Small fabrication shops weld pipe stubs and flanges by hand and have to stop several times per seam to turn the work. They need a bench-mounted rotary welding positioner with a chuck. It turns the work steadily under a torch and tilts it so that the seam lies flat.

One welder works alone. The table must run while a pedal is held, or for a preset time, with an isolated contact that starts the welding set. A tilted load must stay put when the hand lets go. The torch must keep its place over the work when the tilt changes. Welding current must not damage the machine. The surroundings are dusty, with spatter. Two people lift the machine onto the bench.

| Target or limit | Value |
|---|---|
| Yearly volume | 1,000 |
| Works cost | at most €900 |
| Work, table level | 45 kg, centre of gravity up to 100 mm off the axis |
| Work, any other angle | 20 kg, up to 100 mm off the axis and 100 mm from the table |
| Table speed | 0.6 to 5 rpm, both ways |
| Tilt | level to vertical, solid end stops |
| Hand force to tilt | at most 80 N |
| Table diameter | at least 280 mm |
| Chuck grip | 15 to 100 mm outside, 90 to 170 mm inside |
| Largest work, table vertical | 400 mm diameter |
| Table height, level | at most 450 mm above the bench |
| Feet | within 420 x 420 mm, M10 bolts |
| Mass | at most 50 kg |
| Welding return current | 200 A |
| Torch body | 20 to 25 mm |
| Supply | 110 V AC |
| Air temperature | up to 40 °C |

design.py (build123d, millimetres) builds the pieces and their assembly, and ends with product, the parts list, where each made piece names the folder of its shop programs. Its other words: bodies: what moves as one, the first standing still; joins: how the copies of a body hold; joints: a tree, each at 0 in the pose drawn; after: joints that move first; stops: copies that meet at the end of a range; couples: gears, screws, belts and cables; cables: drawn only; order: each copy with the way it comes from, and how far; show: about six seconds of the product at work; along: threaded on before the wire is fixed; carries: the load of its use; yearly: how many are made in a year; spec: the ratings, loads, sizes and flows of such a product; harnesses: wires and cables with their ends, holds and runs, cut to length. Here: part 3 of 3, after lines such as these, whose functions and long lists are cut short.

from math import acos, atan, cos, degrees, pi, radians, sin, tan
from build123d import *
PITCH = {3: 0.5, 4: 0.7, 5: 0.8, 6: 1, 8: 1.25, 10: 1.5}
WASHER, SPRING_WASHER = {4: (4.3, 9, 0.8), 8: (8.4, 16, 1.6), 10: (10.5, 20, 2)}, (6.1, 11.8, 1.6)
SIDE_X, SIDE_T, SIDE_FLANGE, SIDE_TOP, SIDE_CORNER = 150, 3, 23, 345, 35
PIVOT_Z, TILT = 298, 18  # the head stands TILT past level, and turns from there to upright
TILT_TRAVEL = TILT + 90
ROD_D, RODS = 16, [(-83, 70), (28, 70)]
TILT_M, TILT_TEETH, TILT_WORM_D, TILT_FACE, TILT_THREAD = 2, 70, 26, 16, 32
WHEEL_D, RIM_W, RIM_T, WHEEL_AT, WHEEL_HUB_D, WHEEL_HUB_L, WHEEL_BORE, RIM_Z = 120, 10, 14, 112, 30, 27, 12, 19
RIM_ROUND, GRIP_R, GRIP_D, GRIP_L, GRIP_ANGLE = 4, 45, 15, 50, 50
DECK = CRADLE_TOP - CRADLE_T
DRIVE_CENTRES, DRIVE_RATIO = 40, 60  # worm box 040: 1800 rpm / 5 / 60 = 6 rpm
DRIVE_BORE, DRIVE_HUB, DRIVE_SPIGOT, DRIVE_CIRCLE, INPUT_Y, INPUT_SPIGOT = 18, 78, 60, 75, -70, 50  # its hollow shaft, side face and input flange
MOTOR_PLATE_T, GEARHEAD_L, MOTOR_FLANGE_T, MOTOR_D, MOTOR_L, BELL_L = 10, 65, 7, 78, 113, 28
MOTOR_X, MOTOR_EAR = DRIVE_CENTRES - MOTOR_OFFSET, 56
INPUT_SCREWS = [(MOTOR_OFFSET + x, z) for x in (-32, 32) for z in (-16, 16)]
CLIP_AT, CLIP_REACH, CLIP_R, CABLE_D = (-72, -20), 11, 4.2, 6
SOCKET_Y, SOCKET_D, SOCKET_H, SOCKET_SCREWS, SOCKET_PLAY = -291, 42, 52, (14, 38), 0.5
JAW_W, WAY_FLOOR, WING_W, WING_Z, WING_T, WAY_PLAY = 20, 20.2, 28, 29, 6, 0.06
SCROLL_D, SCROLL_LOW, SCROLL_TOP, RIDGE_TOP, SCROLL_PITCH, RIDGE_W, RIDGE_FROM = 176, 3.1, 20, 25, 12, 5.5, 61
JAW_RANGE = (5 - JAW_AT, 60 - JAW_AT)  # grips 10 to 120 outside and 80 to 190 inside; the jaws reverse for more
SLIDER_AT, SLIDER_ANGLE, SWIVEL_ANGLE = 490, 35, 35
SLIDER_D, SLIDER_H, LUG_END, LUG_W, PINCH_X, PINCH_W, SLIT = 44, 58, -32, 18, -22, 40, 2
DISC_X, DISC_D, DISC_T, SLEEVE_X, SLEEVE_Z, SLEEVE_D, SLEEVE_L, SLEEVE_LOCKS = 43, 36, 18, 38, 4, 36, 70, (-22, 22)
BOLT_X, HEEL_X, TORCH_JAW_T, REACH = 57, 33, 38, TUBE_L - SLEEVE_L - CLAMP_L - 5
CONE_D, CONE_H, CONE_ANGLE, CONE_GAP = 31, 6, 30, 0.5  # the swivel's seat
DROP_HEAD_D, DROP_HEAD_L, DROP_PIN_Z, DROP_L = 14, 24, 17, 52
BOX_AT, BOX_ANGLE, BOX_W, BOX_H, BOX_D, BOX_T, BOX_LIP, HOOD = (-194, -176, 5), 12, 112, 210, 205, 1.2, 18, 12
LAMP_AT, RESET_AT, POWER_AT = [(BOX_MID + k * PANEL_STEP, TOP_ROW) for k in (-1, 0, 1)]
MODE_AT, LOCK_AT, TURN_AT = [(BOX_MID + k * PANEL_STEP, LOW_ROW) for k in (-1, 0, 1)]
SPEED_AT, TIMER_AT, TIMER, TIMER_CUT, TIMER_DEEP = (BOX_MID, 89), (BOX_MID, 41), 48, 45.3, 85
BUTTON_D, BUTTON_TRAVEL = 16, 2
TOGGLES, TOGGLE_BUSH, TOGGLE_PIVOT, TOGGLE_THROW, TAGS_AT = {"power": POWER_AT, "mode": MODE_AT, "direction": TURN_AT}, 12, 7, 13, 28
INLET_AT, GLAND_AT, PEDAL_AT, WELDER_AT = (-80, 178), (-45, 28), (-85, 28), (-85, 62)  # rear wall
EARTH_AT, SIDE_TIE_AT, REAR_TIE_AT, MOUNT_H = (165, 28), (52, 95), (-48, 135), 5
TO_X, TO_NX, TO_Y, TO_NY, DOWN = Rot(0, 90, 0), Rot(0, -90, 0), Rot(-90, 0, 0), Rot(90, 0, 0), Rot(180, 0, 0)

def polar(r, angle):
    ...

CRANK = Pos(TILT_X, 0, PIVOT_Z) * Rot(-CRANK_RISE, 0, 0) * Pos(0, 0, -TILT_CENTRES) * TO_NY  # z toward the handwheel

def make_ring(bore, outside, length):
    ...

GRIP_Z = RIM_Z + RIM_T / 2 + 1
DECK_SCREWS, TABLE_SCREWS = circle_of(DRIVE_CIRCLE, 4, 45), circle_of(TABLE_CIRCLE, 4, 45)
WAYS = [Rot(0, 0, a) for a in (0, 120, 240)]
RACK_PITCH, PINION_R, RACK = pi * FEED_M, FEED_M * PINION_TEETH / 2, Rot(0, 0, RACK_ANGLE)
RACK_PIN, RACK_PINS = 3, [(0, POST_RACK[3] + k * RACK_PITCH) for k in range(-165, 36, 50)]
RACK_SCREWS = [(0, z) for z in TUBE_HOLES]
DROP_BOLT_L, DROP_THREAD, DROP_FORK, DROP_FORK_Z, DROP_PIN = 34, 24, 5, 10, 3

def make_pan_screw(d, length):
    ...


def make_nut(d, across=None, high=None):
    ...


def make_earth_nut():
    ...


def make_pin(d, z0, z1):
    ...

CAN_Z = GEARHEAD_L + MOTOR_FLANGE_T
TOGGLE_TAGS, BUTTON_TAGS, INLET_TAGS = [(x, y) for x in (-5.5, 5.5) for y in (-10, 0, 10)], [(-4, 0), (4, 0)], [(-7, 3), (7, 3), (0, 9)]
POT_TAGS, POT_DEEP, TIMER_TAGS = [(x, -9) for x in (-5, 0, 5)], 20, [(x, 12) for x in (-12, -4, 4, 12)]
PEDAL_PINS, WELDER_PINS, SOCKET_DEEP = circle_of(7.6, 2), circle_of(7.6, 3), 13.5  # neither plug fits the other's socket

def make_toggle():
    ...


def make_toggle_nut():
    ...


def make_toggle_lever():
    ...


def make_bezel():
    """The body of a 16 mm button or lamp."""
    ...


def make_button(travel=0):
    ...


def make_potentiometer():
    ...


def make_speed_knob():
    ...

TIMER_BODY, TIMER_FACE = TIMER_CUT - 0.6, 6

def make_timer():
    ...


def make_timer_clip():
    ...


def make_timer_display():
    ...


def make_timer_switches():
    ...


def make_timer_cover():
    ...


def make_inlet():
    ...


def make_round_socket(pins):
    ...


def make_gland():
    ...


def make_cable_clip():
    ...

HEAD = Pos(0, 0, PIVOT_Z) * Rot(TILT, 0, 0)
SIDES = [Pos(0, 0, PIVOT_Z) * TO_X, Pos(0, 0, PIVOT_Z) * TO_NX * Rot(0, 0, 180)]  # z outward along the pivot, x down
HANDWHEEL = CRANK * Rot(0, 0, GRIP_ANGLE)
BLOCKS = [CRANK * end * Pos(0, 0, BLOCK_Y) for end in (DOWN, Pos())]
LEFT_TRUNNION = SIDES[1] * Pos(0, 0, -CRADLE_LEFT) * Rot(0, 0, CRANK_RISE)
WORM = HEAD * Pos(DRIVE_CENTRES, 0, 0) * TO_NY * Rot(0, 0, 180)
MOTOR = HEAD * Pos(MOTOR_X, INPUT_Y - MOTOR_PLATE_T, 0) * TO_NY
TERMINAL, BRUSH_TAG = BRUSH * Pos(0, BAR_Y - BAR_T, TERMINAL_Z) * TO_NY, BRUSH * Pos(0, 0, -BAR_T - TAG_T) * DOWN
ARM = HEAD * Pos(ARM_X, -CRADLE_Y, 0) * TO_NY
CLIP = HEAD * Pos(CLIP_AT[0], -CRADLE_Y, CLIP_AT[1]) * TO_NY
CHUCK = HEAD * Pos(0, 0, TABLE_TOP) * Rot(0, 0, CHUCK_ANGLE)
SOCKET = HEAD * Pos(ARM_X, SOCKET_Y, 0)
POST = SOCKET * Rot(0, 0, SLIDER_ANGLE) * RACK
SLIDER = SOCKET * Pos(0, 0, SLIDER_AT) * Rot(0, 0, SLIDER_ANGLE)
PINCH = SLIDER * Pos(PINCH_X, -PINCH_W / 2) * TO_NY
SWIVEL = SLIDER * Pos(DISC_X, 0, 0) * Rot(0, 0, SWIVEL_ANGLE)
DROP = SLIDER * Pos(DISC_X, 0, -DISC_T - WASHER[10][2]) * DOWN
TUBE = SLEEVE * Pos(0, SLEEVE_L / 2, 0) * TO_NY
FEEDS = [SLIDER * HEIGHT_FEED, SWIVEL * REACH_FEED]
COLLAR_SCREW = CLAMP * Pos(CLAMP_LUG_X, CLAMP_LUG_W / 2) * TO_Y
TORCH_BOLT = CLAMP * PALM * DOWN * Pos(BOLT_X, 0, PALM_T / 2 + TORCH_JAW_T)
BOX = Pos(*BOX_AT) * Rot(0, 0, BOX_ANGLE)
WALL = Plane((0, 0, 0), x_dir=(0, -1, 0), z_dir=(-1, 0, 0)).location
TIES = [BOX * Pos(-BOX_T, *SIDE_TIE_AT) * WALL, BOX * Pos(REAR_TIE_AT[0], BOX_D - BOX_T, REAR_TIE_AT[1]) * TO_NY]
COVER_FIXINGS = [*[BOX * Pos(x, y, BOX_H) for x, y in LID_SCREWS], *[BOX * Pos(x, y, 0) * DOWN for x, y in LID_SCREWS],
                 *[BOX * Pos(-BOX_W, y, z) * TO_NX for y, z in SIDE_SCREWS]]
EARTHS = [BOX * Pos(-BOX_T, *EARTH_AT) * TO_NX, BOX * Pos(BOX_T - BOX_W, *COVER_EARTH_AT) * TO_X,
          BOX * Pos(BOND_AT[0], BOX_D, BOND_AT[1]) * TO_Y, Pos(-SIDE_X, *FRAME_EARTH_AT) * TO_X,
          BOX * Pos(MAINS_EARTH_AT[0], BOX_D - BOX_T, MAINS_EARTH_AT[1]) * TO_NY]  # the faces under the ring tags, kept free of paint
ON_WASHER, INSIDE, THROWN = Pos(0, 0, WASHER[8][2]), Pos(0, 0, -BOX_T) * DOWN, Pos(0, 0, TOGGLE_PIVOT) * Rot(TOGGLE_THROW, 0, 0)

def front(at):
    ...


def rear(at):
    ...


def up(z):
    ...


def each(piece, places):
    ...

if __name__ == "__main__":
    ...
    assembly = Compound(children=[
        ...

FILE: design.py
        *each(make_pin(4, 0, 12), [p * up(-t) for p, t in zip(EARTHS, (BOX_T, BOX_T, BOX_T, SIDE_T, BOX_T))]),  # Earth stud
        *each(make_ring(*WASHER[4]), [p * up(1.6) for p in EARTHS]),  # Earth washer
        *each(make_earth_nut(), [p * up(1.6 + WASHER[4][2]) for p in EARTHS]),  # Earth nut
        *each(make_toggle(), map(front, (POWER_AT, MODE_AT))),  # Toggle switch
        front(TURN_AT) * make_toggle(),  # Reversing switch
        *each(make_toggle_lever(), [front(at) * THROWN for at in (POWER_AT, MODE_AT)]),  # Toggle lever
        front(TURN_AT) * THROWN * make_toggle_lever(),  # Reversing lever
        *each(make_toggle_nut(), map(front, TOGGLES.values())),  # Toggle nut
        *each(make_nut(BUTTON_D, 19, 3), [front(at) * INSIDE for at in (LAMP_AT, RESET_AT, LOCK_AT)]),  # Panel nut
        front(SPEED_AT) * make_nut(8, 11, 2),  # Potentiometer nut
        *each(make_nut(16, 18, 2), [rear(PEDAL_AT), rear(WELDER_AT)]),  # Socket nut
        rear(GLAND_AT) * INSIDE * make_nut(16, 22, 5),  # Gland nut
        front(TIMER_AT) * make_timer_clip(),  # Timer clip
        front(LAMP_AT) * make_bezel(),  # Pilot lamp
        front(LAMP_AT) * make_button(),  # Pilot lens
        front(RESET_AT) * make_bezel(),  # Reset switch
        front(RESET_AT) * make_button(BUTTON_TRAVEL),  # Reset button
        front(LOCK_AT) * make_bezel(),  # Lock switch
        front(LOCK_AT) * make_button(BUTTON_TRAVEL),  # Lock button
        front(SPEED_AT) * make_potentiometer(),  # Potentiometer
        front(SPEED_AT) * make_pin(6, -7.9, 15),  # Potentiometer shaft
        front(SPEED_AT) * make_speed_knob(),  # Speed knob
        front(SPEED_AT) * make_pin(17, 17, 18.2),  # Knob inlay
        front(TIMER_AT) * make_timer(),  # Timer
        front(TIMER_AT) * up(TIMER_FACE) * make_timer_display(),  # Timer display
        front(TIMER_AT) * up(TIMER_FACE) * make_timer_switches(),  # Timer thumbwheels
        front(TIMER_AT) * make_timer_cover(),  # Timer cover
        rear(INLET_AT) * make_inlet(),  # Mains inlet
        rear(PEDAL_AT) * make_round_socket(PEDAL_PINS),  # Remote socket
        rear(WELDER_AT) * make_round_socket(WELDER_PINS),  # Welder socket
        rear(GLAND_AT) * make_gland(),  # Cable gland
        CLIP * make_cable_clip(),  # Cable clip
        CLIP * up(2.4) * make_pan_screw(4, 8),  # Clip screw
    ])


def made(folder, material, finish, **more):
    return {"folder": folder, "material": material, "finish": finish, **more}


def bought(name, material, finish, **more):
    return {"bought": name, "material": material, "finish": finish, **more}


def thread(male, d, z0, z1, pitch=None, on=Pos()):
    return [{"male": male, "d": d, "pitch": pitch or PITCH[d], "from": point(on, 0, 0, z0), "to": point(on, 0, 0, z1)}]


def copies(name, first, last=None):
    return [f"{name}-{k}" for k in (range(first, last + 1) if last else range(1, first + 1))]


def single(names):
    return [f"{name}-1" for name in names.split(", ")]


def point(frame, *xyz):
    return [round(v, 3) for v in (frame * Pos(*xyz or (0, 0, 0))).position]


def way(frame, *xyz):
    return [round(v, 6) for v in (frame * Pos(*xyz or (0, 0, 1))).position - frame.position]


def joint(name, kind, on, frame, **more):
    return {"name": name, "type": kind, "on": on, "moves": name, "at": point(frame), "axis": way(frame), **more}


def put(names, frame=None, travel=40, **more):
    """A step of assembly that comes down the frame's z."""
    step = {"put": [names] if isinstance(names, str) else names, **more}
    return step if frame is None else {**step, "from": way(frame), "travel": travel}


def in_turn(names, frame, travel=40):
    return [put(name, frame, travel) for name in names]


def earthed(*numbers):
    return [put(f"Earth {part}-{k}", EARTHS[k - 1], 15) for k in numbers for part in ("washer", "nut")]


def along_toggle(outward):
    return [way(BOX * TO_NY * Rot(lean, 0, 0), 0, 0, outward * length) for lean, length in ((0, 11.5), (TOGGLE_THROW, 50))]


def group(name, *steps):
    return {"group": name, "steps": list(steps)}


def tags(copy, frame, by, pins, deep=TAGS_AT):
    """Wire ends on the tags behind a panel part, numbered from 1."""
    return {"on": copy, "by": by, "at": point(frame, 0, 0, -deep), "out": way(frame, 0, 0, -1),
            "pins": {str(k): point(frame, x, y, -deep) for k, (x, y) in enumerate(pins, 1)}}


def plug(board, ref):
    return {"board": f"{board} board-1", "ref": ref}


def earth(number, angle):
    stud = EARTHS[number - 1]
    return {"on": f"Earth stud-{number}", "by": "ring M4", "at": point(stud), "out": way(stud, *polar(1, angle), 0), "row": way(stud)}


def tie(number, along):
    return {"tie": f"Tie mount-{number}", "at": point(TIES[number - 1], 0, 0, MOUNT_H + 2.5), "along": way(BOX, *along)}


def fork(*xyz):
    return {"at": point(BOX, *xyz), "along": way(BOX, 0, 1, 0)}


def wires(size, amps, table):
    """Each entry: net, from, to and colour."""
    return [[net, a, b, f"{size} {colour}", amps] for net, a, b, colour in map(str.split, table.split(", "))]


STEEL, S355, BAR, SHEET = "mild steel S235", "structural steel S355", "free-cutting steel 11SMnPb30", "steel DC01"
C45, IRON, ALLOY = "steel C45", "cast iron", "aluminium A356"
BLUE, BLACK, OXIDE, ZINC, BLASTED = "#1e9ff0 paint", "#35373f paint", "blackened steel", "zinc steel", "aluminium"
GEARMOTOR = "DC gear motor 110 V 120 W 1800 rpm, 90 mm frame, gearhead 5:1"
WORM_BOX = "worm gearbox 040, ratio 60, bore 18, input 15 keyed with square flange, 45 N m, sealed and oil-filled for life"
RETURN = "copper-graphite earthing brush 20 x 50 x 32, 250 A, with two ropes, tag and springs"
THRUST = "axial ball bearing 51104, ISO 104, 20 x 35 x 10, 29 kN static"
TOGGLE, POT = "toggle switch M12, on-on, DPDT, 15 A 250 V", "rotary potentiometer 24 mm, 10k linear, knurled plastic shaft 6, M8"
REVERSER = "motor reversing toggle switch M12, on-off-on with a stop at centre, DPDT, 10 A 125 V DC"
DELAY, LAMP = "digital time relay DH48S, 48 x 48, 12 V DC 2 W, delayed break contact 5 A, with cover and socket", "signal lamp 16 mm, LED, 12 V, red"
RESET, LOCK = (f"push button 16 mm, momentary, normally {rest}, 3 A" for rest in ("closed", "open"))
KNOB = "fluted control knob 27 x 17 for a knurled 6 mm shaft"
JAWS = dict(zip(("jaw a", "jaw b", "jaw c"), single("Jaw A, Jaw B, Jaw C")))
MOTOR_PARTS = [*single("Gearhead, Motor flange, Motor, Motor bell"), *copies("Motor brush cap", 2), *copies("Motor tie screw", 2)]
BRUSH_PARTS = [*single("Brush lead, Return brush"), *copies("Brush spring", 2)]
SWITCHES, LEVERS = ([*copies(f"Toggle {part}", 2), f"Reversing {part}-1"] for part in ("switch", "lever"))
SCROLL_RATIO, FEED_RATIO = -SCROLL_PITCH / 360, radians(PINION_R)
HEIGHT_RANGE, REACH_RANGE = (SOCKET_H + SLIDER_H / 2 - SLIDER_AT, 80), (0.2 - REACH, 0)
HEIGHT_DRAG, REACH_LOCK = single("Slider, Post"), single("Wing screw, Cross tube")

product = {
    "name": "Rotary welding positioner with chuck",
    "yearly": 1000,
    "pieces": {
        "Foot": made("foot", STEEL, BLUE),
        "Foot pad": made("foot_pad", STEEL, BLUE),
        "Right upright": made("right_upright", STEEL, BLUE),
        "Left upright": made("left_upright", STEEL, BLUE),
        "Pivot boss": made("pivot_boss", BAR, OXIDE),
        "Pivot cap": made("pivot_cap", STEEL, BLUE),
        "Tie rod": made("tie_rod", BAR, OXIDE),
        "Hanger stud": made("hanger_stud", BAR, OXIDE),
        "Doubler": made("doubler", S355, BLUE),
        "Stop pin": made("stop_pin", S355, BLUE),
        "Worm block": made("worm_block", STEEL, OXIDE),
        "Tilt worm": made("tilt_worm", C45, OXIDE),
        "Tilt wheel": made("tilt_wheel", "ductile iron GJS-600", "cast iron"),
        "Handwheel": made("handwheel", IRON, "chrome"),
        "Grip": made("grip", BAR, "chrome"),
        "Cradle": made("cradle", STEEL, BLACK),
        "Cheek": made("cheek", STEEL, BLACK),
        "Right trunnion": made("right_trunnion", S355, BLACK),
        "Left trunnion": made("left_trunnion", S355, BLACK),
        "Bearing carrier": made("bearing_carrier", STEEL, OXIDE),
        "Spindle": made("spindle", C45, "steel"),
        "Motor plate": made("motor_plate", STEEL, ZINC),
        "Table": made("table", STEEL, OXIDE),
        "Insulator": made("insulator", "phenolic laminate", "brown plastic"),
        "Table insulator": made("table_insulator", "phenolic laminate", "brown plastic"),
        "Screw sleeve": made("screw_sleeve", "phenolic laminate", "brown plastic"),
        "Spindle cover": made("spindle_cover", "phenolic laminate", "brown plastic"),
        "Brush holder": made("brush_holder", "phenolic laminate", "brown plastic"),
        "Return bar": made("return_bar", "copper", "copper"),
        "Torch arm": made("torch_arm", STEEL, BLACK),
        "Arm floor": made("arm_floor", STEEL, BLACK),
        "Arm pad": made("arm_pad", STEEL, BLACK),
        "Arm plate": made("arm_plate", STEEL, BLACK),
        "Post socket": made("post_socket", STEEL, BLACK),
        "Chuck body": made("chuck_body", "ductile iron", "#1f9e86 paint"),
        "Scroll": made("scroll", "case-hardening steel 16MnCr5", OXIDE),
        "Chuck lever": made("chuck_lever", STEEL, OXIDE),
        "Retaining ring": made("retaining_ring", STEEL, OXIDE),
        **{f"Jaw {k}": made(f"jaw_{k.lower()}", "alloy steel 42CrMo4", OXIDE) for k in "ABC"},
        "Post": made("post", STEEL, "chrome"),
        "Cross tube": made("cross_tube", STEEL, "chrome"),
        "Post rack": made("post_rack", BAR, ZINC),
        "Cross rack": made("cross_rack", BAR, ZINC),
        "Pinion": made("pinion", BAR, ZINC),
        "Slider": made("slider", ALLOY, BLASTED),
        "Lock plate": made("lock_plate", STEEL, ZINC),
        "Swivel": made("swivel", ALLOY, BLASTED, threads=thread(False, 10, -CONE_H, DISC_T - 4)),
        "Swivel bolt": made("swivel_bolt", BAR, ZINC, threads=thread(True, 10, -DROP_BOLT_L, DROP_THREAD - DROP_BOLT_L)),
        "Drop lever": made("drop_lever", BAR, ZINC),
        "Height knob": made("height_knob", ALLOY, BLASTED),
        "Reach knob": made("reach_knob", ALLOY, BLASTED),
        "Torch clamp": made("torch_clamp", ALLOY, BLASTED),
        "Torch jaw": made("torch_jaw", ALLOY, BLASTED),
        "Box body": made("box_body", SHEET, BLUE),
        "Box cover": made("box_cover", SHEET, BLUE),
        "Drive board": made("drive_board", "FR4", "green plastic"),
        "Relay board": made("relay_board", "FR4", "green plastic"),
        **{name: {"bought": size, "finish": OXIDE} for name, size in {
            "Boss screw": "ISO7380 M5x10", "Rod screw": "ISO4762 M8x20", "Screw M8": "ISO4762 M8x16", "Screw M6": "ISO4762 M6x12",
            "Block screw": "ISO4762 M6x16", "Arm screw": "ISO4762 M8x20",
            "Handwheel screw": "ISO4762 M5x12", "Deck screw": "ISO4762 M6x25", "Holder screw": "ISO4762 M6x35", "Plate screw": "ISO4762 M5x20",
            "Motor screw": "ISO4762 M6x80", "Table screw": "ISO4762 M8x20", "Ring screw": "ISO10642 M4x10", "Chuck screw": "ISO4762 M8x30",
            "Post screw": "ISO4026 M8x6", "Knob screw": "ISO4026 M4x5"}.items()},
        **{name: {"bought": size} for name, size in {
            "Washer M8": "ISO7089 M8", "Washer M10": "ISO7089 M10", "Nut M8": "ISO4032 M8", "Torch nut": "ISO4032 M10",
            "Torch bolt": "ISO4017 M10x80", "Pinch stud": "ROD M8x50", "Terminal bolt": "ISO4017 M8x20", "Tag nut": "CLINCH M6", "Rack screw": "ISO7045 M3x6",
            "Clinch nut": "CLINCH M5", "Box screw": "ISO7045 M5x6", "Standoff": "STANDOFF M3x10", "Board screw": "ISO7045 M3x6",
            "Earth stud": "STUD M4x12", "Earth washer": "ISO7089 M4", "Earth nut": "ISO10511 M4", "Clip screw": "ISO7045 M4x8"}.items()},
        **{f"Main bearing {ring}": {"bought": "BEARING 6006"} for ring in ("inner", "outer")},
        **{f"Thrust bearing {part}": bought(THRUST, "bearing steel 100Cr6", "steel") for part in ("race", "washer")},
        "Shaft circlip": bought("shaft circlip DIN 471 30 x 1.5, groove 28.6 x 1.6", "spring steel", OXIDE, flexible=True),
        "Bore circlip": bought("bore circlip DIN 472 55 x 2, groove 58 x 2.1", "spring steel", OXIDE, flexible=True),
        "Washer M6": bought("black split lock washer M6, DIN 127 B, 6.1 x 11.8 x 1.6", "spring steel", OXIDE),
        "Lock plate screw": {"bought": "ISO7045 M3x10", "finish": "brass"},
        "Pivot bush": bought("flanged composite bush 30 x 34 x 16, flange 42", "bronze", "bronze"),
        "Worm bush": bought("sintered bush 20 x 26 x 15", "sintered bronze SINT-A50, oil-soaked", "brass"),
        "Lever pin": bought("slotted spring pin ISO 8752 3 x 14, heavy duty", "spring steel", "steel"),
        "Rack pin": bought("slotted spring pin ISO 8752 3 x 6, heavy duty", "spring steel", "steel"),
        "Spindle key": bought("parallel key 6 x 6 x 50, DIN 6885", C45, "steel"),
        "Handwheel key": bought("parallel key 4 x 4 x 16, DIN 6885", C45, "steel"),
        "Motor key": bought("parallel key 5 x 5 x 20, DIN 6885", C45, "steel"),
        "Wheel key": bought("parallel key 8 x 7 x 25, DIN 6885", C45, "steel"),
        "Handwheel washer": bought("penny washer 5.3 x 20 x 1.5", "steel", ZINC),
        "Grip screw": bought("shoulder screw 8 x 50, M6, ISO 7379", "steel", ZINC, threads=thread(True, 6, 0, -11)),
        "Worm box": bought(WORM_BOX, "aluminium", BLACK, grams=1380, threads=[
            *[t for s in (-1, 1) for at in DECK_SCREWS for t in thread(False, 6, s * DECK, s * (DECK - 10), on=Pos(at))],
            *[t for x, z in INPUT_SCREWS for t in thread(False, 5, 0, 10, on=Pos(MOTOR_X + x, INPUT_Y, z) * TO_Y)]]),
        "Worm box hub": bought(WORM_BOX, "bronze", "bronze"),
        "Worm box input": bought(WORM_BOX, "case-hardening steel", "steel"),
        "Oiler": bought("press-in ball oiler 10 x 8", "brass", "brass"),
        "Wing screw": bought("wing screw M5 x 16, DIN 316, zinc steel", "steel", ZINC, threads=thread(True, 5, 0, -16)),
        "Long wing screw": bought("wing screw M5 x 25, DIN 316, zinc steel", "steel", ZINC, threads=thread(True, 5, 0, -25)),
        "Return brush": bought(RETURN, "copper graphite", "copper"),
        "Brush spring": bought(RETURN, "spring steel", "steel", flexible=True),  # 45 long when free: each presses with 14 N, and 6 N on a brush worn by 10
        "Brush lead": bought(RETURN, "copper rope", "copper"),  # a slack pigtail, drawn solid
        "Gearhead": bought(GEARMOTOR, "aluminium", "#2f527a paint", grams=1400),
        "Motor": bought(GEARMOTOR, "steel", "#2f527a paint", grams=2300),
        "Motor flange": bought(GEARMOTOR, "aluminium", "#c4cbcd paint", grams=150),
        "Motor bell": bought(GEARMOTOR, "aluminium", "#c4cbcd paint", grams=250),
        "Motor brush cap": bought(GEARMOTOR, "bakelite", "black plastic"),
        "Motor tie screw": bought(GEARMOTOR, "steel", "brass"),
        "Motor shaft": bought(GEARMOTOR, "steel", "steel"),
        "Rubber foot": {"bought": "FOOT 16x5"},
        **{f"{name} switch": bought(kind, "brass", "nickel", grams=25, threads=thread(True, TOGGLE_BUSH, -1, 10, 0.75))
           for name, kind in (("Toggle", TOGGLE), ("Reversing", REVERSER))},
        "Toggle nut": bought("collar nut M12 x 0.75", "brass", "nickel", threads=thread(False, TOGGLE_BUSH, 0, 4, 0.75)),
        "Panel nut": bought("plastic panel nut M16 x 1", "PA6", "black plastic", threads=thread(False, BUTTON_D, 0, 3, 1)),
        "Potentiometer nut": bought("panel nut M8 x 0.75", "steel", ZINC, threads=thread(False, 8, 0, 2, 0.75)),
        "Socket nut": bought("panel nut M16 x 1", "brass", "nickel", threads=thread(False, 16, 0, 2, 1)),
        "Gland nut": bought("gland lock nut M16 x 1.5", "PA6", "black plastic", threads=thread(False, 16, 0, 5, 1.5)),
        "Timer clip": bought("panel clip for a 48 x 48 instrument", "acetal (POM)", "black plastic"),
        "Toggle lever": bought(TOGGLE, "brass", "chrome"),
        "Reversing lever": bought(REVERSER, "brass", "chrome"),
        "Pilot lamp": bought(LAMP, "PC", "black plastic", threads=thread(True, BUTTON_D, 0, -12, 1)),
        "Pilot lens": bought(LAMP, "PC", "#d81414 plastic"),
        "Reset switch": bought(RESET, "PC", "black plastic", threads=thread(True, BUTTON_D, 0, -12, 1)),
        "Reset button": bought(RESET, "PC", "#0c8a34 plastic"),
        "Lock switch": bought(LOCK, "PC", "black plastic", threads=thread(True, BUTTON_D, 0, -12, 1)),
        "Lock button": bought(LOCK, "PC", "#d81414 plastic"),
        "Potentiometer": bought(POT, "steel", ZINC, grams=20, threads=thread(True, 8, -1, 7, 0.75)),
        "Potentiometer shaft": bought(POT, "PA6", "black plastic"),
        "Speed knob": bought(KNOB, "ABS", "black plastic", grams=9),
        "Knob inlay": bought(KNOB, "aluminium", "aluminium"),
        "Timer": bought(DELAY, "ABS V0", "#9aa0b4 plastic", grams=170),
        "Timer display": bought(DELAY, "PC", "#6a1428 plastic"),
        "Timer thumbwheels": bought(DELAY, "ABS V0", "#555c6c plastic"),
        "Timer cover": bought(DELAY, "PC", "clear"),
        "Mains inlet": bought("IEC appliance inlet C14, 10 A, with fuse T3.15 A, snap-in", "PA6", "black plastic", grams=17),
        **{f"{name} socket": bought(f"round panel socket M16, {len(pins)} pins, 125 V 7 A", "zinc", "nickel", grams=13, threads=thread(True, 16, -1, 10, 1))
           for name, pins in (("Remote", PEDAL_PINS), ("Welder", WELDER_PINS))},
        "Cable gland": bought("nylon cable gland M16 for 6 mm cable", "PA6", "black plastic", threads=thread(True, 16, 0, -8, 1.5)),
        "Tie mount": bought("adhesive cable tie mount 19 x 19", "PA6", "white plastic"),
        "Cable clip": bought("nylon P-clip 6 mm, 10 wide, M4, black", "PA6", "black plastic"),
    },

    "bodies": {
        "frame": ["Foot-1"],  # with it the control box, which stands loose or hangs on the studs
        "handwheel": [*single("Tilt worm, Handwheel key, Handwheel, Handwheel washer, Handwheel screw, Grip screw"), *copies("Thrust bearing washer", 2)],
        "grip": ["Grip-1"],
        "tilt": [*single("Cradle, Right trunnion, Left trunnion, Wheel key, Tilt wheel, Worm box, Bearing carrier, Main bearing outer, Bore circlip, Motor plate"),
                 *single("Brush holder, Return bar, Tag nut, Terminal bolt, Nut M8, Arm pad, Arm plate, Torch arm, Arm floor, Post socket, Cable clip, Clip screw"),
                 *copies("Cheek", 2), *copies("Pivot cap", 2), *copies("Washer M8", 5, 11), *copies("Screw M8", 2), *copies("Arm screw", 4), *copies("Deck screw", 4),
                 *copies("Plate screw", 4), *copies("Motor screw", 4), *copies("Washer M6", 5), "Screw M6-4",
                 *copies("Insulator", 2), *copies("Holder screw", 2), *copies("Post screw", 2), *MOTOR_PARTS, *BRUSH_PARTS],
        "motor": single("Worm box input, Motor shaft, Motor key"),  # the gearhead's output
        "table": [*single("Spindle, Spindle key, Worm box hub, Main bearing inner, Shaft circlip, Table, Chuck body, Retaining ring, Oiler"),
                  *single("Table insulator, Spindle cover"), *copies("Screw sleeve", 4),
                  *copies("Table screw", 4), *copies("Ring screw", 3), *copies("Chuck screw", 3)],
        "scroll": ["Scroll-1", *copies("Chuck lever", 2)],
        **{name: [jaw] for name, jaw in JAWS.items()},
        "post": [*single("Post, Post rack"), *copies("Rack pin", len(RACK_PINS))],
        "slider": [*single("Slider, Lock plate, Pinch stud, Long wing screw"), "Nut M8-2", *copies("Lock plate screw", 2)],
        "height knob": single("Pinion, Height knob, Knob screw"),
        "swivel": [*single("Swivel, Washer M10, Swivel bolt, Lever pin"), *copies("Wing screw", 2)],
        "drop lever": ["Drop lever-1"],
        "reach knob": ["Pinion-2", "Reach knob-1", "Knob screw-2"],
        "reach": [*single("Cross tube, Cross rack, Torch clamp, Torch jaw, Torch bolt, Torch nut"), "Long wing screw-2", "Washer M10-2", *copies("Rack screw", len(RACK_SCREWS))],
        **{name: [lever] for name, lever in zip(TOGGLES, LEVERS)},
        "reset": ["Reset button-1"],
        "lock": ["Lock button-1"],
        "speed": single("Potentiometer shaft, Speed knob, Knob inlay"),
    },
    "joins": [
        *[[f"Foot pad-{k + 1}", f"Foot-{k // 2 + 1}", "weld"] for k in range(4)],  # all welds are MIG fillets
        ["Right upright-1", "Foot-1", "weld"], ["Left upright-1", "Foot-2", "weld"],
        ["Doubler-1", "Left upright-1", "weld"], ["Stop pin-1", "Doubler-1", "weld"],
        ["Cheek-1", "Cradle-1", "weld"], ["Cheek-2", "Cradle-1", "weld"], ["Arm pad-1", "Cradle-1", "weld"],
        ["Right trunnion-1", "Cheek-1", "weld"], ["Left trunnion-1", "Cheek-2", "weld"],
        ["Torch arm-1", "Arm plate-1", "weld"], ["Post socket-1", "Torch arm-1", "weld"],
        ["Arm floor-1", "Torch arm-1", "weld"], ["Arm floor-1", "Arm plate-1", "weld"],
        *[[lever, "Scroll-1", "weld"] for lever in copies("Chuck lever", 2)],
        # Bushes, oiler and spring pins are sold oversize and drawn at their bores' size
        *[[f"{bush}-{k}", f"{seat}-{k}", "press"] for bush, seat in (("Pivot bush", "Pivot boss"), ("Worm bush", "Worm block")) for k in (1, 2)],
        ["Oiler-1", "Chuck body-1", "press"], ["Lever pin-1", "Swivel bolt-1", "press"], ["Tag nut-1", "Return bar-1", "press"],
        *[[pin, part, "press"] for pin in copies("Rack pin", len(RACK_PINS)) for part in single("Post, Post rack")],
        ["Main bearing inner-1", "Spindle-1", "press"], ["Shaft circlip-1", "Spindle-1", "snap"], ["Bore circlip-1", "Bearing carrier-1", "snap"],
        *[[part, "Box body-1", "press"] for part in [*copies("Clinch nut", 6), *copies("Standoff", 8), "Earth stud-1", "Earth stud-3", "Earth stud-5"]],
        ["Earth stud-2", "Box cover-1", "press"], ["Earth stud-4", "Left upright-1", "press"],
        ["Mains inlet-1", "Box body-1", "snap"], ["Speed knob-1", "Potentiometer shaft-1", "press"],  # on a knurl, drawn plain
        ["Timer clip-1", "Timer-1", "clamp"],  # it ratchets along ribs on the case
        *[[mount, "Box body-1", "glue"] for mount in copies("Tie mount", len(TIES))],
        *[[foot, "Box cover-1", "glue"] for foot in copies("Rubber foot", 4)],
    ],
    "joints": [
        joint("handwheel", "hinge", "frame", CRANK, range=[-TILT_TRAVEL * TILT_TEETH, 0]),
        joint("grip", "hinge", "handwheel", HANDWHEEL * Pos(GRIP_R, 0, WHEEL_AT + GRIP_Z)),
        joint("tilt", "hinge", "frame", SIDES[0], range=[-TILT_TRAVEL, 0]),
        joint("motor", "hinge", "tilt", WORM),
        joint("table", "hinge", "tilt", HEAD),
        joint("scroll", "hinge", "table", CHUCK, range=[travel / SCROLL_RATIO for travel in JAW_RANGE[::-1]]),
        *[joint(name, "slide", "table", CHUCK * turn * up(WING_Z) * TO_X, range=JAW_RANGE, comes_out=True) for name, turn in zip(JAWS, WAYS)],
        joint("post", "hinge", "tilt", SOCKET * up(SOCKET_H / 2), lifts_off=True, holds_by=["Post screw-1", "Post-1"]),
        joint("slider", "slide", "post", SLIDER, range=HEIGHT_RANGE, comes_out=True, holds_by=HEIGHT_DRAG),
        joint("height knob", "hinge", "slider", FEEDS[0], range=[-travel / FEED_RATIO for travel in HEIGHT_RANGE[::-1]], holds_by=HEIGHT_DRAG),
        joint("swivel", "hinge", "slider", SWIVEL, range=[-121, 28], holds_by=["Swivel-1", "Slider-1"]),
        joint("drop lever", "hinge", "swivel", DROP * up(DROP_PIN_Z) * TO_Y, range=[-20, 82], holds_by="hand"),
        joint("reach", "slide", "swivel", TUBE, range=REACH_RANGE, comes_out=True, holds_by=REACH_LOCK),
        joint("reach knob", "hinge", "swivel", FEEDS[1], range=[travel / FEED_RATIO for travel in REACH_RANGE], holds_by=REACH_LOCK),
        *[joint(name, "hinge", "frame", front(at) * up(TOGGLE_PIVOT) * TO_NX, range=[0, 2 * TOGGLE_THROW]) for name, at in TOGGLES.items()],
        *[joint(name, "slide", "frame", front(at) * up(6), range=[-BUTTON_TRAVEL, 0]) for name, at in (("reset", RESET_AT), ("lock", LOCK_AT))],
        joint("speed", "hinge", "frame", front(SPEED_AT), range=[-150, 150]),
    ],
    "stops": [*[{"joint": "tilt", "at": at, "between": ["Tilt wheel-1", "Stop pin-1"]} for at in (-TILT_TRAVEL, 0)],
              {"joint": "slider", "at": HEIGHT_RANGE[0], "between": ["Slider-1", "Post socket-1"]},
              {"joint": "reach", "at": REACH_RANGE[0], "between": ["Torch clamp-1", "Swivel-1"]}],
    "couples": [
        {"follows": "tilt", "drive": "handwheel", "ratio": 1 / TILT_TEETH, "between": ["Tilt wheel-1", "Tilt worm-1"]},
        {"follows": "table", "drive": "motor", "ratio": 1 / DRIVE_RATIO, "between": ["Worm box hub-1", "Worm box input-1"]},
        {"follows": "slider", "drive": "height knob", "ratio": -FEED_RATIO, "between": ["Post rack-1", "Pinion-1"]},
        {"follows": "reach", "drive": "reach knob", "ratio": FEED_RATIO, "between": ["Cross rack-1", "Pinion-2"]},
        *[{"follows": name, "drive": "scroll", "ratio": SCROLL_RATIO, "between": [jaw, "Scroll-1"]} for name, jaw in JAWS.items()],
    ],
    "order": [
        # Each weldment is coated before anything is fitted to it. Screws of the head, chuck and tilt drive take thread-locker
        # Tilt gears, thrust bearings, racks and pinions are packed with lithium EP2 grease
        *[group(f"{name} pivot", put(f"Pivot boss-{k}"), put(f"Pivot bush-{k}", inside)) for k, name, inside in ((1, "right", TO_NX), (2, "left", TO_X))],
        *[group(name, put(f"Foot-{k}"), put(copies("Foot pad", 2 * k - 1, 2 * k), DOWN), put(f"{name.title()} upright-1", up(0)), *more,
                put(f"@{name} pivot", side), put(copies("Boss screw", 4 * k - 3, 4 * k), side * DOWN))
          for k, name, side, more in ((1, "right", TO_X, [put(copies("Hanger stud", 3), TO_X), put(copies("Screw M6", 3), TO_NX)]),
                                      (2, "left", TO_NX, [*in_turn(single("Doubler, Stop pin"), TO_X), put("Earth stud-4", TO_NX)]))],
        group("arm", put("Torch arm-1"), put("Arm floor-1", HEAD * DOWN), put("Arm plate-1", ARM * DOWN), put("Post socket-1", HEAD)),
        group("shaft", put("Spindle-1"), *in_turn(["Bearing carrier-1", single("Main bearing inner, Main bearing outer"), *single("Shaft circlip, Bore circlip")], HEAD * DOWN, 110),
              put("Spindle key-1", HEAD * TO_X)),
        group("reducer", put(single("Worm box, Worm box hub, Worm box input")), *in_turn(["Motor plate-1", copies("Plate screw", 4)], MOTOR)),
        group("brush", put("Return bar-1"), put("Tag nut-1", HEAD), put(BRUSH_PARTS, TO_NX), *in_turn(["Washer M6-5", "Screw M6-4", copies("Insulator", 2)], BRUSH_TAG),
              put("Brush holder-1", HEAD, 70)),
        group("gearmotor", put([*MOTOR_PARTS, "Motor shaft-1"]), put("Motor key-1", TO_NX, 10)),
        group("head", put("Cradle-1"), put(["Arm pad-1", *copies("Cheek", 2)], HEAD * DOWN, 100), put("Right trunnion-1", TO_X), put("Left trunnion-1", TO_NX),
              put("@reducer", HEAD * DOWN, 150), *in_turn(["@shaft", copies("Deck screw", 4)], HEAD, 90), *in_turn(["@brush", copies("Holder screw", 2)], HEAD * DOWN, 150),
              put("Terminal bolt-1", TERMINAL * DOWN), *in_turn(["Washer M8-11", "Nut M8-1"], TERMINAL),
              put("Wheel key-1", LEFT_TRUNNION * TO_X, 10), put("Tilt wheel-1", TO_NX, 60)),
        *[group(f"{name} block", put(f"Worm block-{k}"), put(f"Worm bush-{k}", inside)) for k, name, inside in ((1, "rear", CRANK), (2, "front", CRANK * DOWN))],
        group("crank", put("Tilt worm-1"),
              *[put(part, BLOCKS[k - 1], 110) for k, name in ((1, "rear"), (2, "front")) for part in ([f"Thrust bearing washer-{k}", f"Thrust bearing race-{k}"], f"@{name} block")],
              put("Handwheel key-1", HANDWHEEL * TO_X, 10)),
        group("scroll", put("Scroll-1"), put(copies("Chuck lever", 2), HEAD * DOWN)),
        group("chuck", put("Chuck body-1"), put("Oiler-1", HEAD), *[put(jaw, CHUCK * turn * TO_X, 100) for jaw, turn in zip(JAWS.values(), WAYS)],
              *in_turn(["@scroll", "Retaining ring-1", copies("Ring screw", 3)], HEAD * DOWN)),
        group("boom", put("Cross tube-1"), put("Cross rack-1", TUBE * TO_X), put(copies("Rack screw", len(RACK_SCREWS)), TUBE * TO_NX)),
        group("stand", put("Post-1"), *in_turn(["Post rack-1", copies("Rack pin", len(RACK_PINS))], POST * TO_X), put("Slider-1", HEAD, 150),
              *in_turn(["Lock plate-1", copies("Lock plate screw", 2), "Pinch stud-1", "Nut M8-2"], PINCH, 60), put("Long wing screw-1", SLIDER * TO_NX),
              put("Pinion-1", FEEDS[0] * DOWN, 60), put("Height knob-1", FEEDS[0]), put("Knob screw-1", FEEDS[0] * TO_NY, 10),
              put("Swivel-1", HEAD), *in_turn(single("Washer M10, Swivel bolt, Drop lever"), DROP), put("Lever pin-1", DROP * TO_Y, 16),
              put("@boom", TUBE, 80), put("Pinion-2", DROP, 60), put("Reach knob-1", HEAD), put("Knob screw-2", TUBE, 10), put(copies("Wing screw", 2), DROP),
              put("Torch clamp-1", TUBE), put("Long wing screw-2", COLLAR_SCREW),
              *in_turn(["Torch jaw-1", "Washer M10-2", "Torch bolt-1"], TORCH_BOLT, 85), put("Torch nut-1", TUBE)),
        group("box", put("Box body-1"), *[put(nut, at * DOWN, 80) for nut, at in zip(copies("Clinch nut", 6), COVER_FIXINGS)],
              put([*copies("Standoff", 8), "Earth stud-1"], BOX * TO_X), put("Earth stud-3", BOX * TO_NY), put("Earth stud-5", BOX * TO_Y),
              *[put(list(unit), path=along_toggle(-1)) for unit in zip(SWITCHES, LEVERS)], put(copies("Toggle nut", 3), path=along_toggle(1)),
              *in_turn([single("Drive board, Relay board"), copies("Board screw", 8)], BOX * WALL), *[put(mount, at, 10) for mount, at in zip(copies("Tie mount", len(TIES)), TIES)],
              put(single("Potentiometer, Potentiometer shaft"), BOX * TO_Y), put("Potentiometer nut-1", BOX * TO_NY),
              *in_turn(map(single, ("Pilot lamp, Pilot lens", "Reset switch, Reset button", "Lock switch, Lock button", "Speed knob, Knob inlay",
                                    "Timer, Timer display, Timer thumbwheels, Timer cover")), BOX * TO_NY, 90),
              put(single("Remote socket, Welder socket"), BOX * TO_NY), put(single("Mains inlet, Cable gland"), BOX * TO_Y),
              put("Gland nut-1", BOX * TO_NY), put([*copies("Panel nut", 3), *copies("Socket nut", 2), "Timer clip-1"], BOX * TO_Y, 90)),
        # The cover's earth nut comes off again for its tag while the cover is held beside the box
        group("lid", put("Box cover-1"), put("Earth stud-2", BOX * TO_NX), *earthed(2), put(copies("Rubber foot", 4), DOWN)),
        put("@left"), put(copies("Tie rod", 2), TO_X), put("@head", TO_X), put("@right", TO_X),
        *in_turn(["Pivot cap-1", [*copies("Washer M8", 2), "Washer M8-5"], [*copies("Rod screw", 2), "Screw M8-1"]], TO_X),
        *in_turn(["Pivot cap-2", [*copies("Washer M8", 3, 4), "Washer M8-6"], [*copies("Rod screw", 3, 4), "Screw M8-2"]], TO_NX),
        put("@crank", CRANK * TO_NY), put(copies("Block screw", 4), TO_NX),
        *in_turn(["@gearmotor", copies("Washer M6", 4), copies("Motor screw", 4)], MOTOR, 90),
        *in_turn(["@arm", copies("Washer M8", 7, 10), copies("Arm screw", 4)], ARM, 180), *in_turn(single("Cable clip, Clip screw"), ARM),
        *in_turn(single("Handwheel, Handwheel washer, Handwheel screw, Grip, Grip screw"), CRANK, 70),
        *in_turn(["Table insulator-1", "Table-1", copies("Screw sleeve", 4), copies("Table screw", 4), "Spindle cover-1",
                  "@chuck", copies("Chuck screw", 3), "@stand"], HEAD, 60), put(copies("Post screw", 2), ARM),
        put("@box", BOX * TO_NX), *earthed(1, 5), put("@lid", BOX * TO_NX, 200), *earthed(3, 4),
        *[put(screw, at, 10) for screw, at in zip(copies("Box screw", 6), COVER_FIXINGS)],
    ],
    "harnesses": [
        # Mains cord, pedal and the welder's trigger lead plug into the rear wall
        {"name": "Mains", "after": "Timer clip-1",
         "ends": {"inlet": tags("Mains inlet-1", rear(INLET_AT), "spade 4.8", INLET_TAGS), "power": tags("Toggle switch-1", front(POWER_AT), "spade 6.3", TOGGLE_TAGS),
                  "relay": plug("Relay", "J1"), "drive": plug("Drive", "J1"), "earth": earth(5, 90)},
         "runs": [{"via": ["inlet", 150, "power"], "cover": "sleeve"}, {"via": ["power", 170, point(BOX, -60, 100, 145), "relay"], "cover": "sleeve"}, ["relay", 105, "drive"], ["inlet", 90, "earth"]],
         "wires": wires("AWG18", 1.5, "MAINS_L inlet.1 power.2 black, MAINS_N inlet.2 power.5 white, PE inlet.3 earth.1 green-yellow, "
                        "L power.1 relay.2 black, N power.4 relay.1 white, LIVE relay.4 drive.1 black, N relay.3 drive.2 white")},
        {"name": "Cover bond", "after": "@box", "ends": {"body": earth(1, 240), "cover": earth(2, 0)}, "runs": [["body", 200, point(BOX, -60, 125, 12), "cover"]],
         "wires": wires("AWG18", 0, "PE body.1 cover.1 green-yellow")},
        {"name": "Frame bond", "after": "@lid", "ends": {"box": earth(3, 180), "frame": earth(4, 90)}, "runs": [["box", 680, [-380, 150, 5], [-170, 270, 5], "frame"]],
         "wires": wires("2.5 mm2", 0, "PE box.1 frame.1 green-yellow")},
        {"name": "Direction", "after": "Timer clip-1",
         "ends": {"drive": plug("Drive", "J2"), "switch": tags("Reversing switch-1", front(TURN_AT), "spade 6.3", TOGGLE_TAGS)}, "runs": [["drive", 110, "switch"]],
         "wires": wires("AWG20", 1.5, "M1 drive.1 switch.2 brown, M2 drive.2 switch.5 blue, BUS drive.3 switch.1 red, BUS drive.4 switch.6 red, "
                        "CHOP drive.5 switch.4 black, CHOP drive.6 switch.3 black")},
        {"name": "Speed", "after": "Timer clip-1",
         "ends": {"drive": plug("Drive", "J4"), "pot": tags("Potentiometer-1", front(SPEED_AT), "solder", POT_TAGS, POT_DEEP)},
         "holds": {"wall": tie(1, (0, -1, 0))}, "runs": [{"via": ["drive", 150, "wall", 75, "pot"], "cover": "sleeve"}],
         "wires": wires("AWG22", 0.01, "SLOW drive.1 pot.1 white, WIPER drive.2 pot.2 orange, FAST drive.3 pot.3 violet")},
        {"name": "Panel", "after": "Timer clip-1",
         "ends": {"relay": plug("Relay", "J2"), "mode": tags("Toggle switch-2", front(MODE_AT), "spade 6.3", TOGGLE_TAGS),
                  **{name: tags(copy, front(at), "spade 4.8", BUTTON_TAGS)
                     for name, copy, at in (("lamp", "Pilot lamp-1", LAMP_AT), ("reset", "Reset switch-1", RESET_AT), ("lock", "Lock switch-1", LOCK_AT))}},
         "holds": {"fork": fork(-75, 85, 145)},
         "runs": [{"via": ["relay", 110, "fork"], "cover": "spiral"}, ["fork", 60, "lamp"], ["fork", 65, "reset"], ["fork", 55, "mode"], ["fork", 55, "lock"]],
         "wires": wires("AWG22", 0.3, "+12V relay.1 lamp.1 red, GND relay.2 lamp.2 black, +12V relay.3 mode.2 red, FOOT relay.4 mode.3 yellow, "
                        "AUTO relay.5 mode.1 blue, AUTO relay.6 reset.1 blue, ARMED relay.7 reset.2 grey, ARMED relay.8 lock.1 grey, TIMED relay.9 lock.2 orange")},
        {"name": "Timer", "after": "Timer clip-1",
         "ends": {"relay": plug("Relay", "J3"), "timer": tags("Timer-1", front(TIMER_AT), "spade 4.8", TIMER_TAGS, TIMER_DEEP)}, "runs": [["relay", 55, "timer"]],
         "wires": wires("AWG22", 0.2, "TIMED relay.1 timer.1 orange, GND relay.2 timer.2 black, TIMED relay.3 timer.3 orange, RUN relay.4 timer.4 brown")},
        {"name": "Sockets", "after": "Timer clip-1",
         "ends": {"relay": plug("Relay", "J4"), "pedal": tags("Remote socket-1", rear(PEDAL_AT), "solder", PEDAL_PINS, SOCKET_DEEP),
                  "welder": tags("Welder socket-1", rear(WELDER_AT), "solder", WELDER_PINS, SOCKET_DEEP)},
         "runs": [["relay", 90, "pedal"], ["relay", 85, "welder"]],
         "wires": wires("AWG22", 0.5, "FOOT relay.1 pedal.1 yellow, TURN relay.2 pedal.2 brown, WELD1 relay.4 welder.1 white, WELD2 relay.5 welder.2 violet")},
        {"name": "Motor", "after": "@box",
         "ends": {"motor": {"on": "Motor-1", "by": "lead", "at": point(MOTOR, -MOTOR_D / 2, 0, CAN_Z + 12), "out": [-1, 0, 0]},
                  "strip": {"by": "strip", "at": point(rear(GLAND_AT), 0, 0, -25), "along": way(BOX, 0, -1, 0)},
                  "drive": {**plug("Drive", "J3"), "fitted_in_place": True}, "earth": {**earth(1, 290), "fitted_in_place": True}},
         "holds": {"clip": {"by": "Cable clip-1", "at": point(CLIP, CLIP_REACH, 0, CLIP_R), "along": way(CLIP, 0, -1, 0)},
                   "rod": {"tie": "Tie rod-2", "at": [-80, RODS[1][0] + (ROD_D + CABLE_D) / 2, RODS[1][1]], "along": [-1, 0, 0]},
                   "gland": {"by": "Cable gland-1", "at": point(rear(GLAND_AT), 0, 0, 10), "along": way(BOX, 0, -1, 0)}, "wall": tie(2, (0, 0, 1))},
         "runs": [["motor", 145, "clip", 455, "rod", 620, [-130, 230, 10], [-310, 230, 10], "gland", 35, "strip"], ["strip", 125, "wall", 120, "drive"], ["strip", 75, "earth"]],
         "cables": [{"kind": "3x0.75 flex cable", "d": CABLE_D, "from": "motor", "to": "strip",
                     "cores": [["M1", "1", "1", "brown", 1.5], ["M2", "2", "2", "blue", 1.5], ["PE", "3", "3", "green-yellow", 0]]}],
         "wires": wires("0.75 mm2", 1.5, "M1 strip.1 drive.3 brown, M2 strip.2 drive.1 blue, PE strip.3 earth.1 green-yellow")},
    ],
    "show": [
        {"move": {"scroll": -360, "post": 85}, "seconds": 1},
        {"move": {"height knob": 1750, "reach knob": -180}, "seconds": 1.3},
        {"move": {"handwheel": -(TILT + 45) * TILT_TEETH}, "seconds": 1.5},
        {"move": {"power": 2 * TOGGLE_THROW, "mode": 2 * TOGGLE_THROW, "speed": -150}, "light": True, "seconds": 0.5},
        {"move": {"lock": -BUTTON_TRAVEL}, "seconds": 0.2},
        {"move": {"lock": 0}, "seconds": 0.1},
        {"move": {"motor": 180 * DRIVE_RATIO}, "seconds": 2.5, "steady": True},
    ],
    "carries": [{"on": ["Chuck body-1"], "newtons": 490}],
    "spec": {
        "volts": 110, "watts": 120, "grams": 41700,
        "mates": [["Worm box input-1", "keyed hub 15"], ["Handwheel-1", "keyed hub 12"], ["Cradle-1", "worm box 040 drive"], ["Spindle-1", "keyed shaft 18"],
                  ["Spindle-1", "shaft seat 6006"], ["Bearing carrier-1", "housing seat 6006"], ["Box body-1", "cutout 48"]],
        "work": [{"drive": "handwheel", "by": "hand", "out": "tilt", "travel": TILT_TRAVEL, "newtons": 70000},
                 {"drive": "scroll", "by": "hand", "out": "jaw a", "travel": JAW_RANGE[1] - JAW_RANGE[0], "newtons": 700}],
        "loads": [{"joint": "tilt", "newton_metres": 70}, {"joint": "table", "newton_metres": 40}],
    },
}
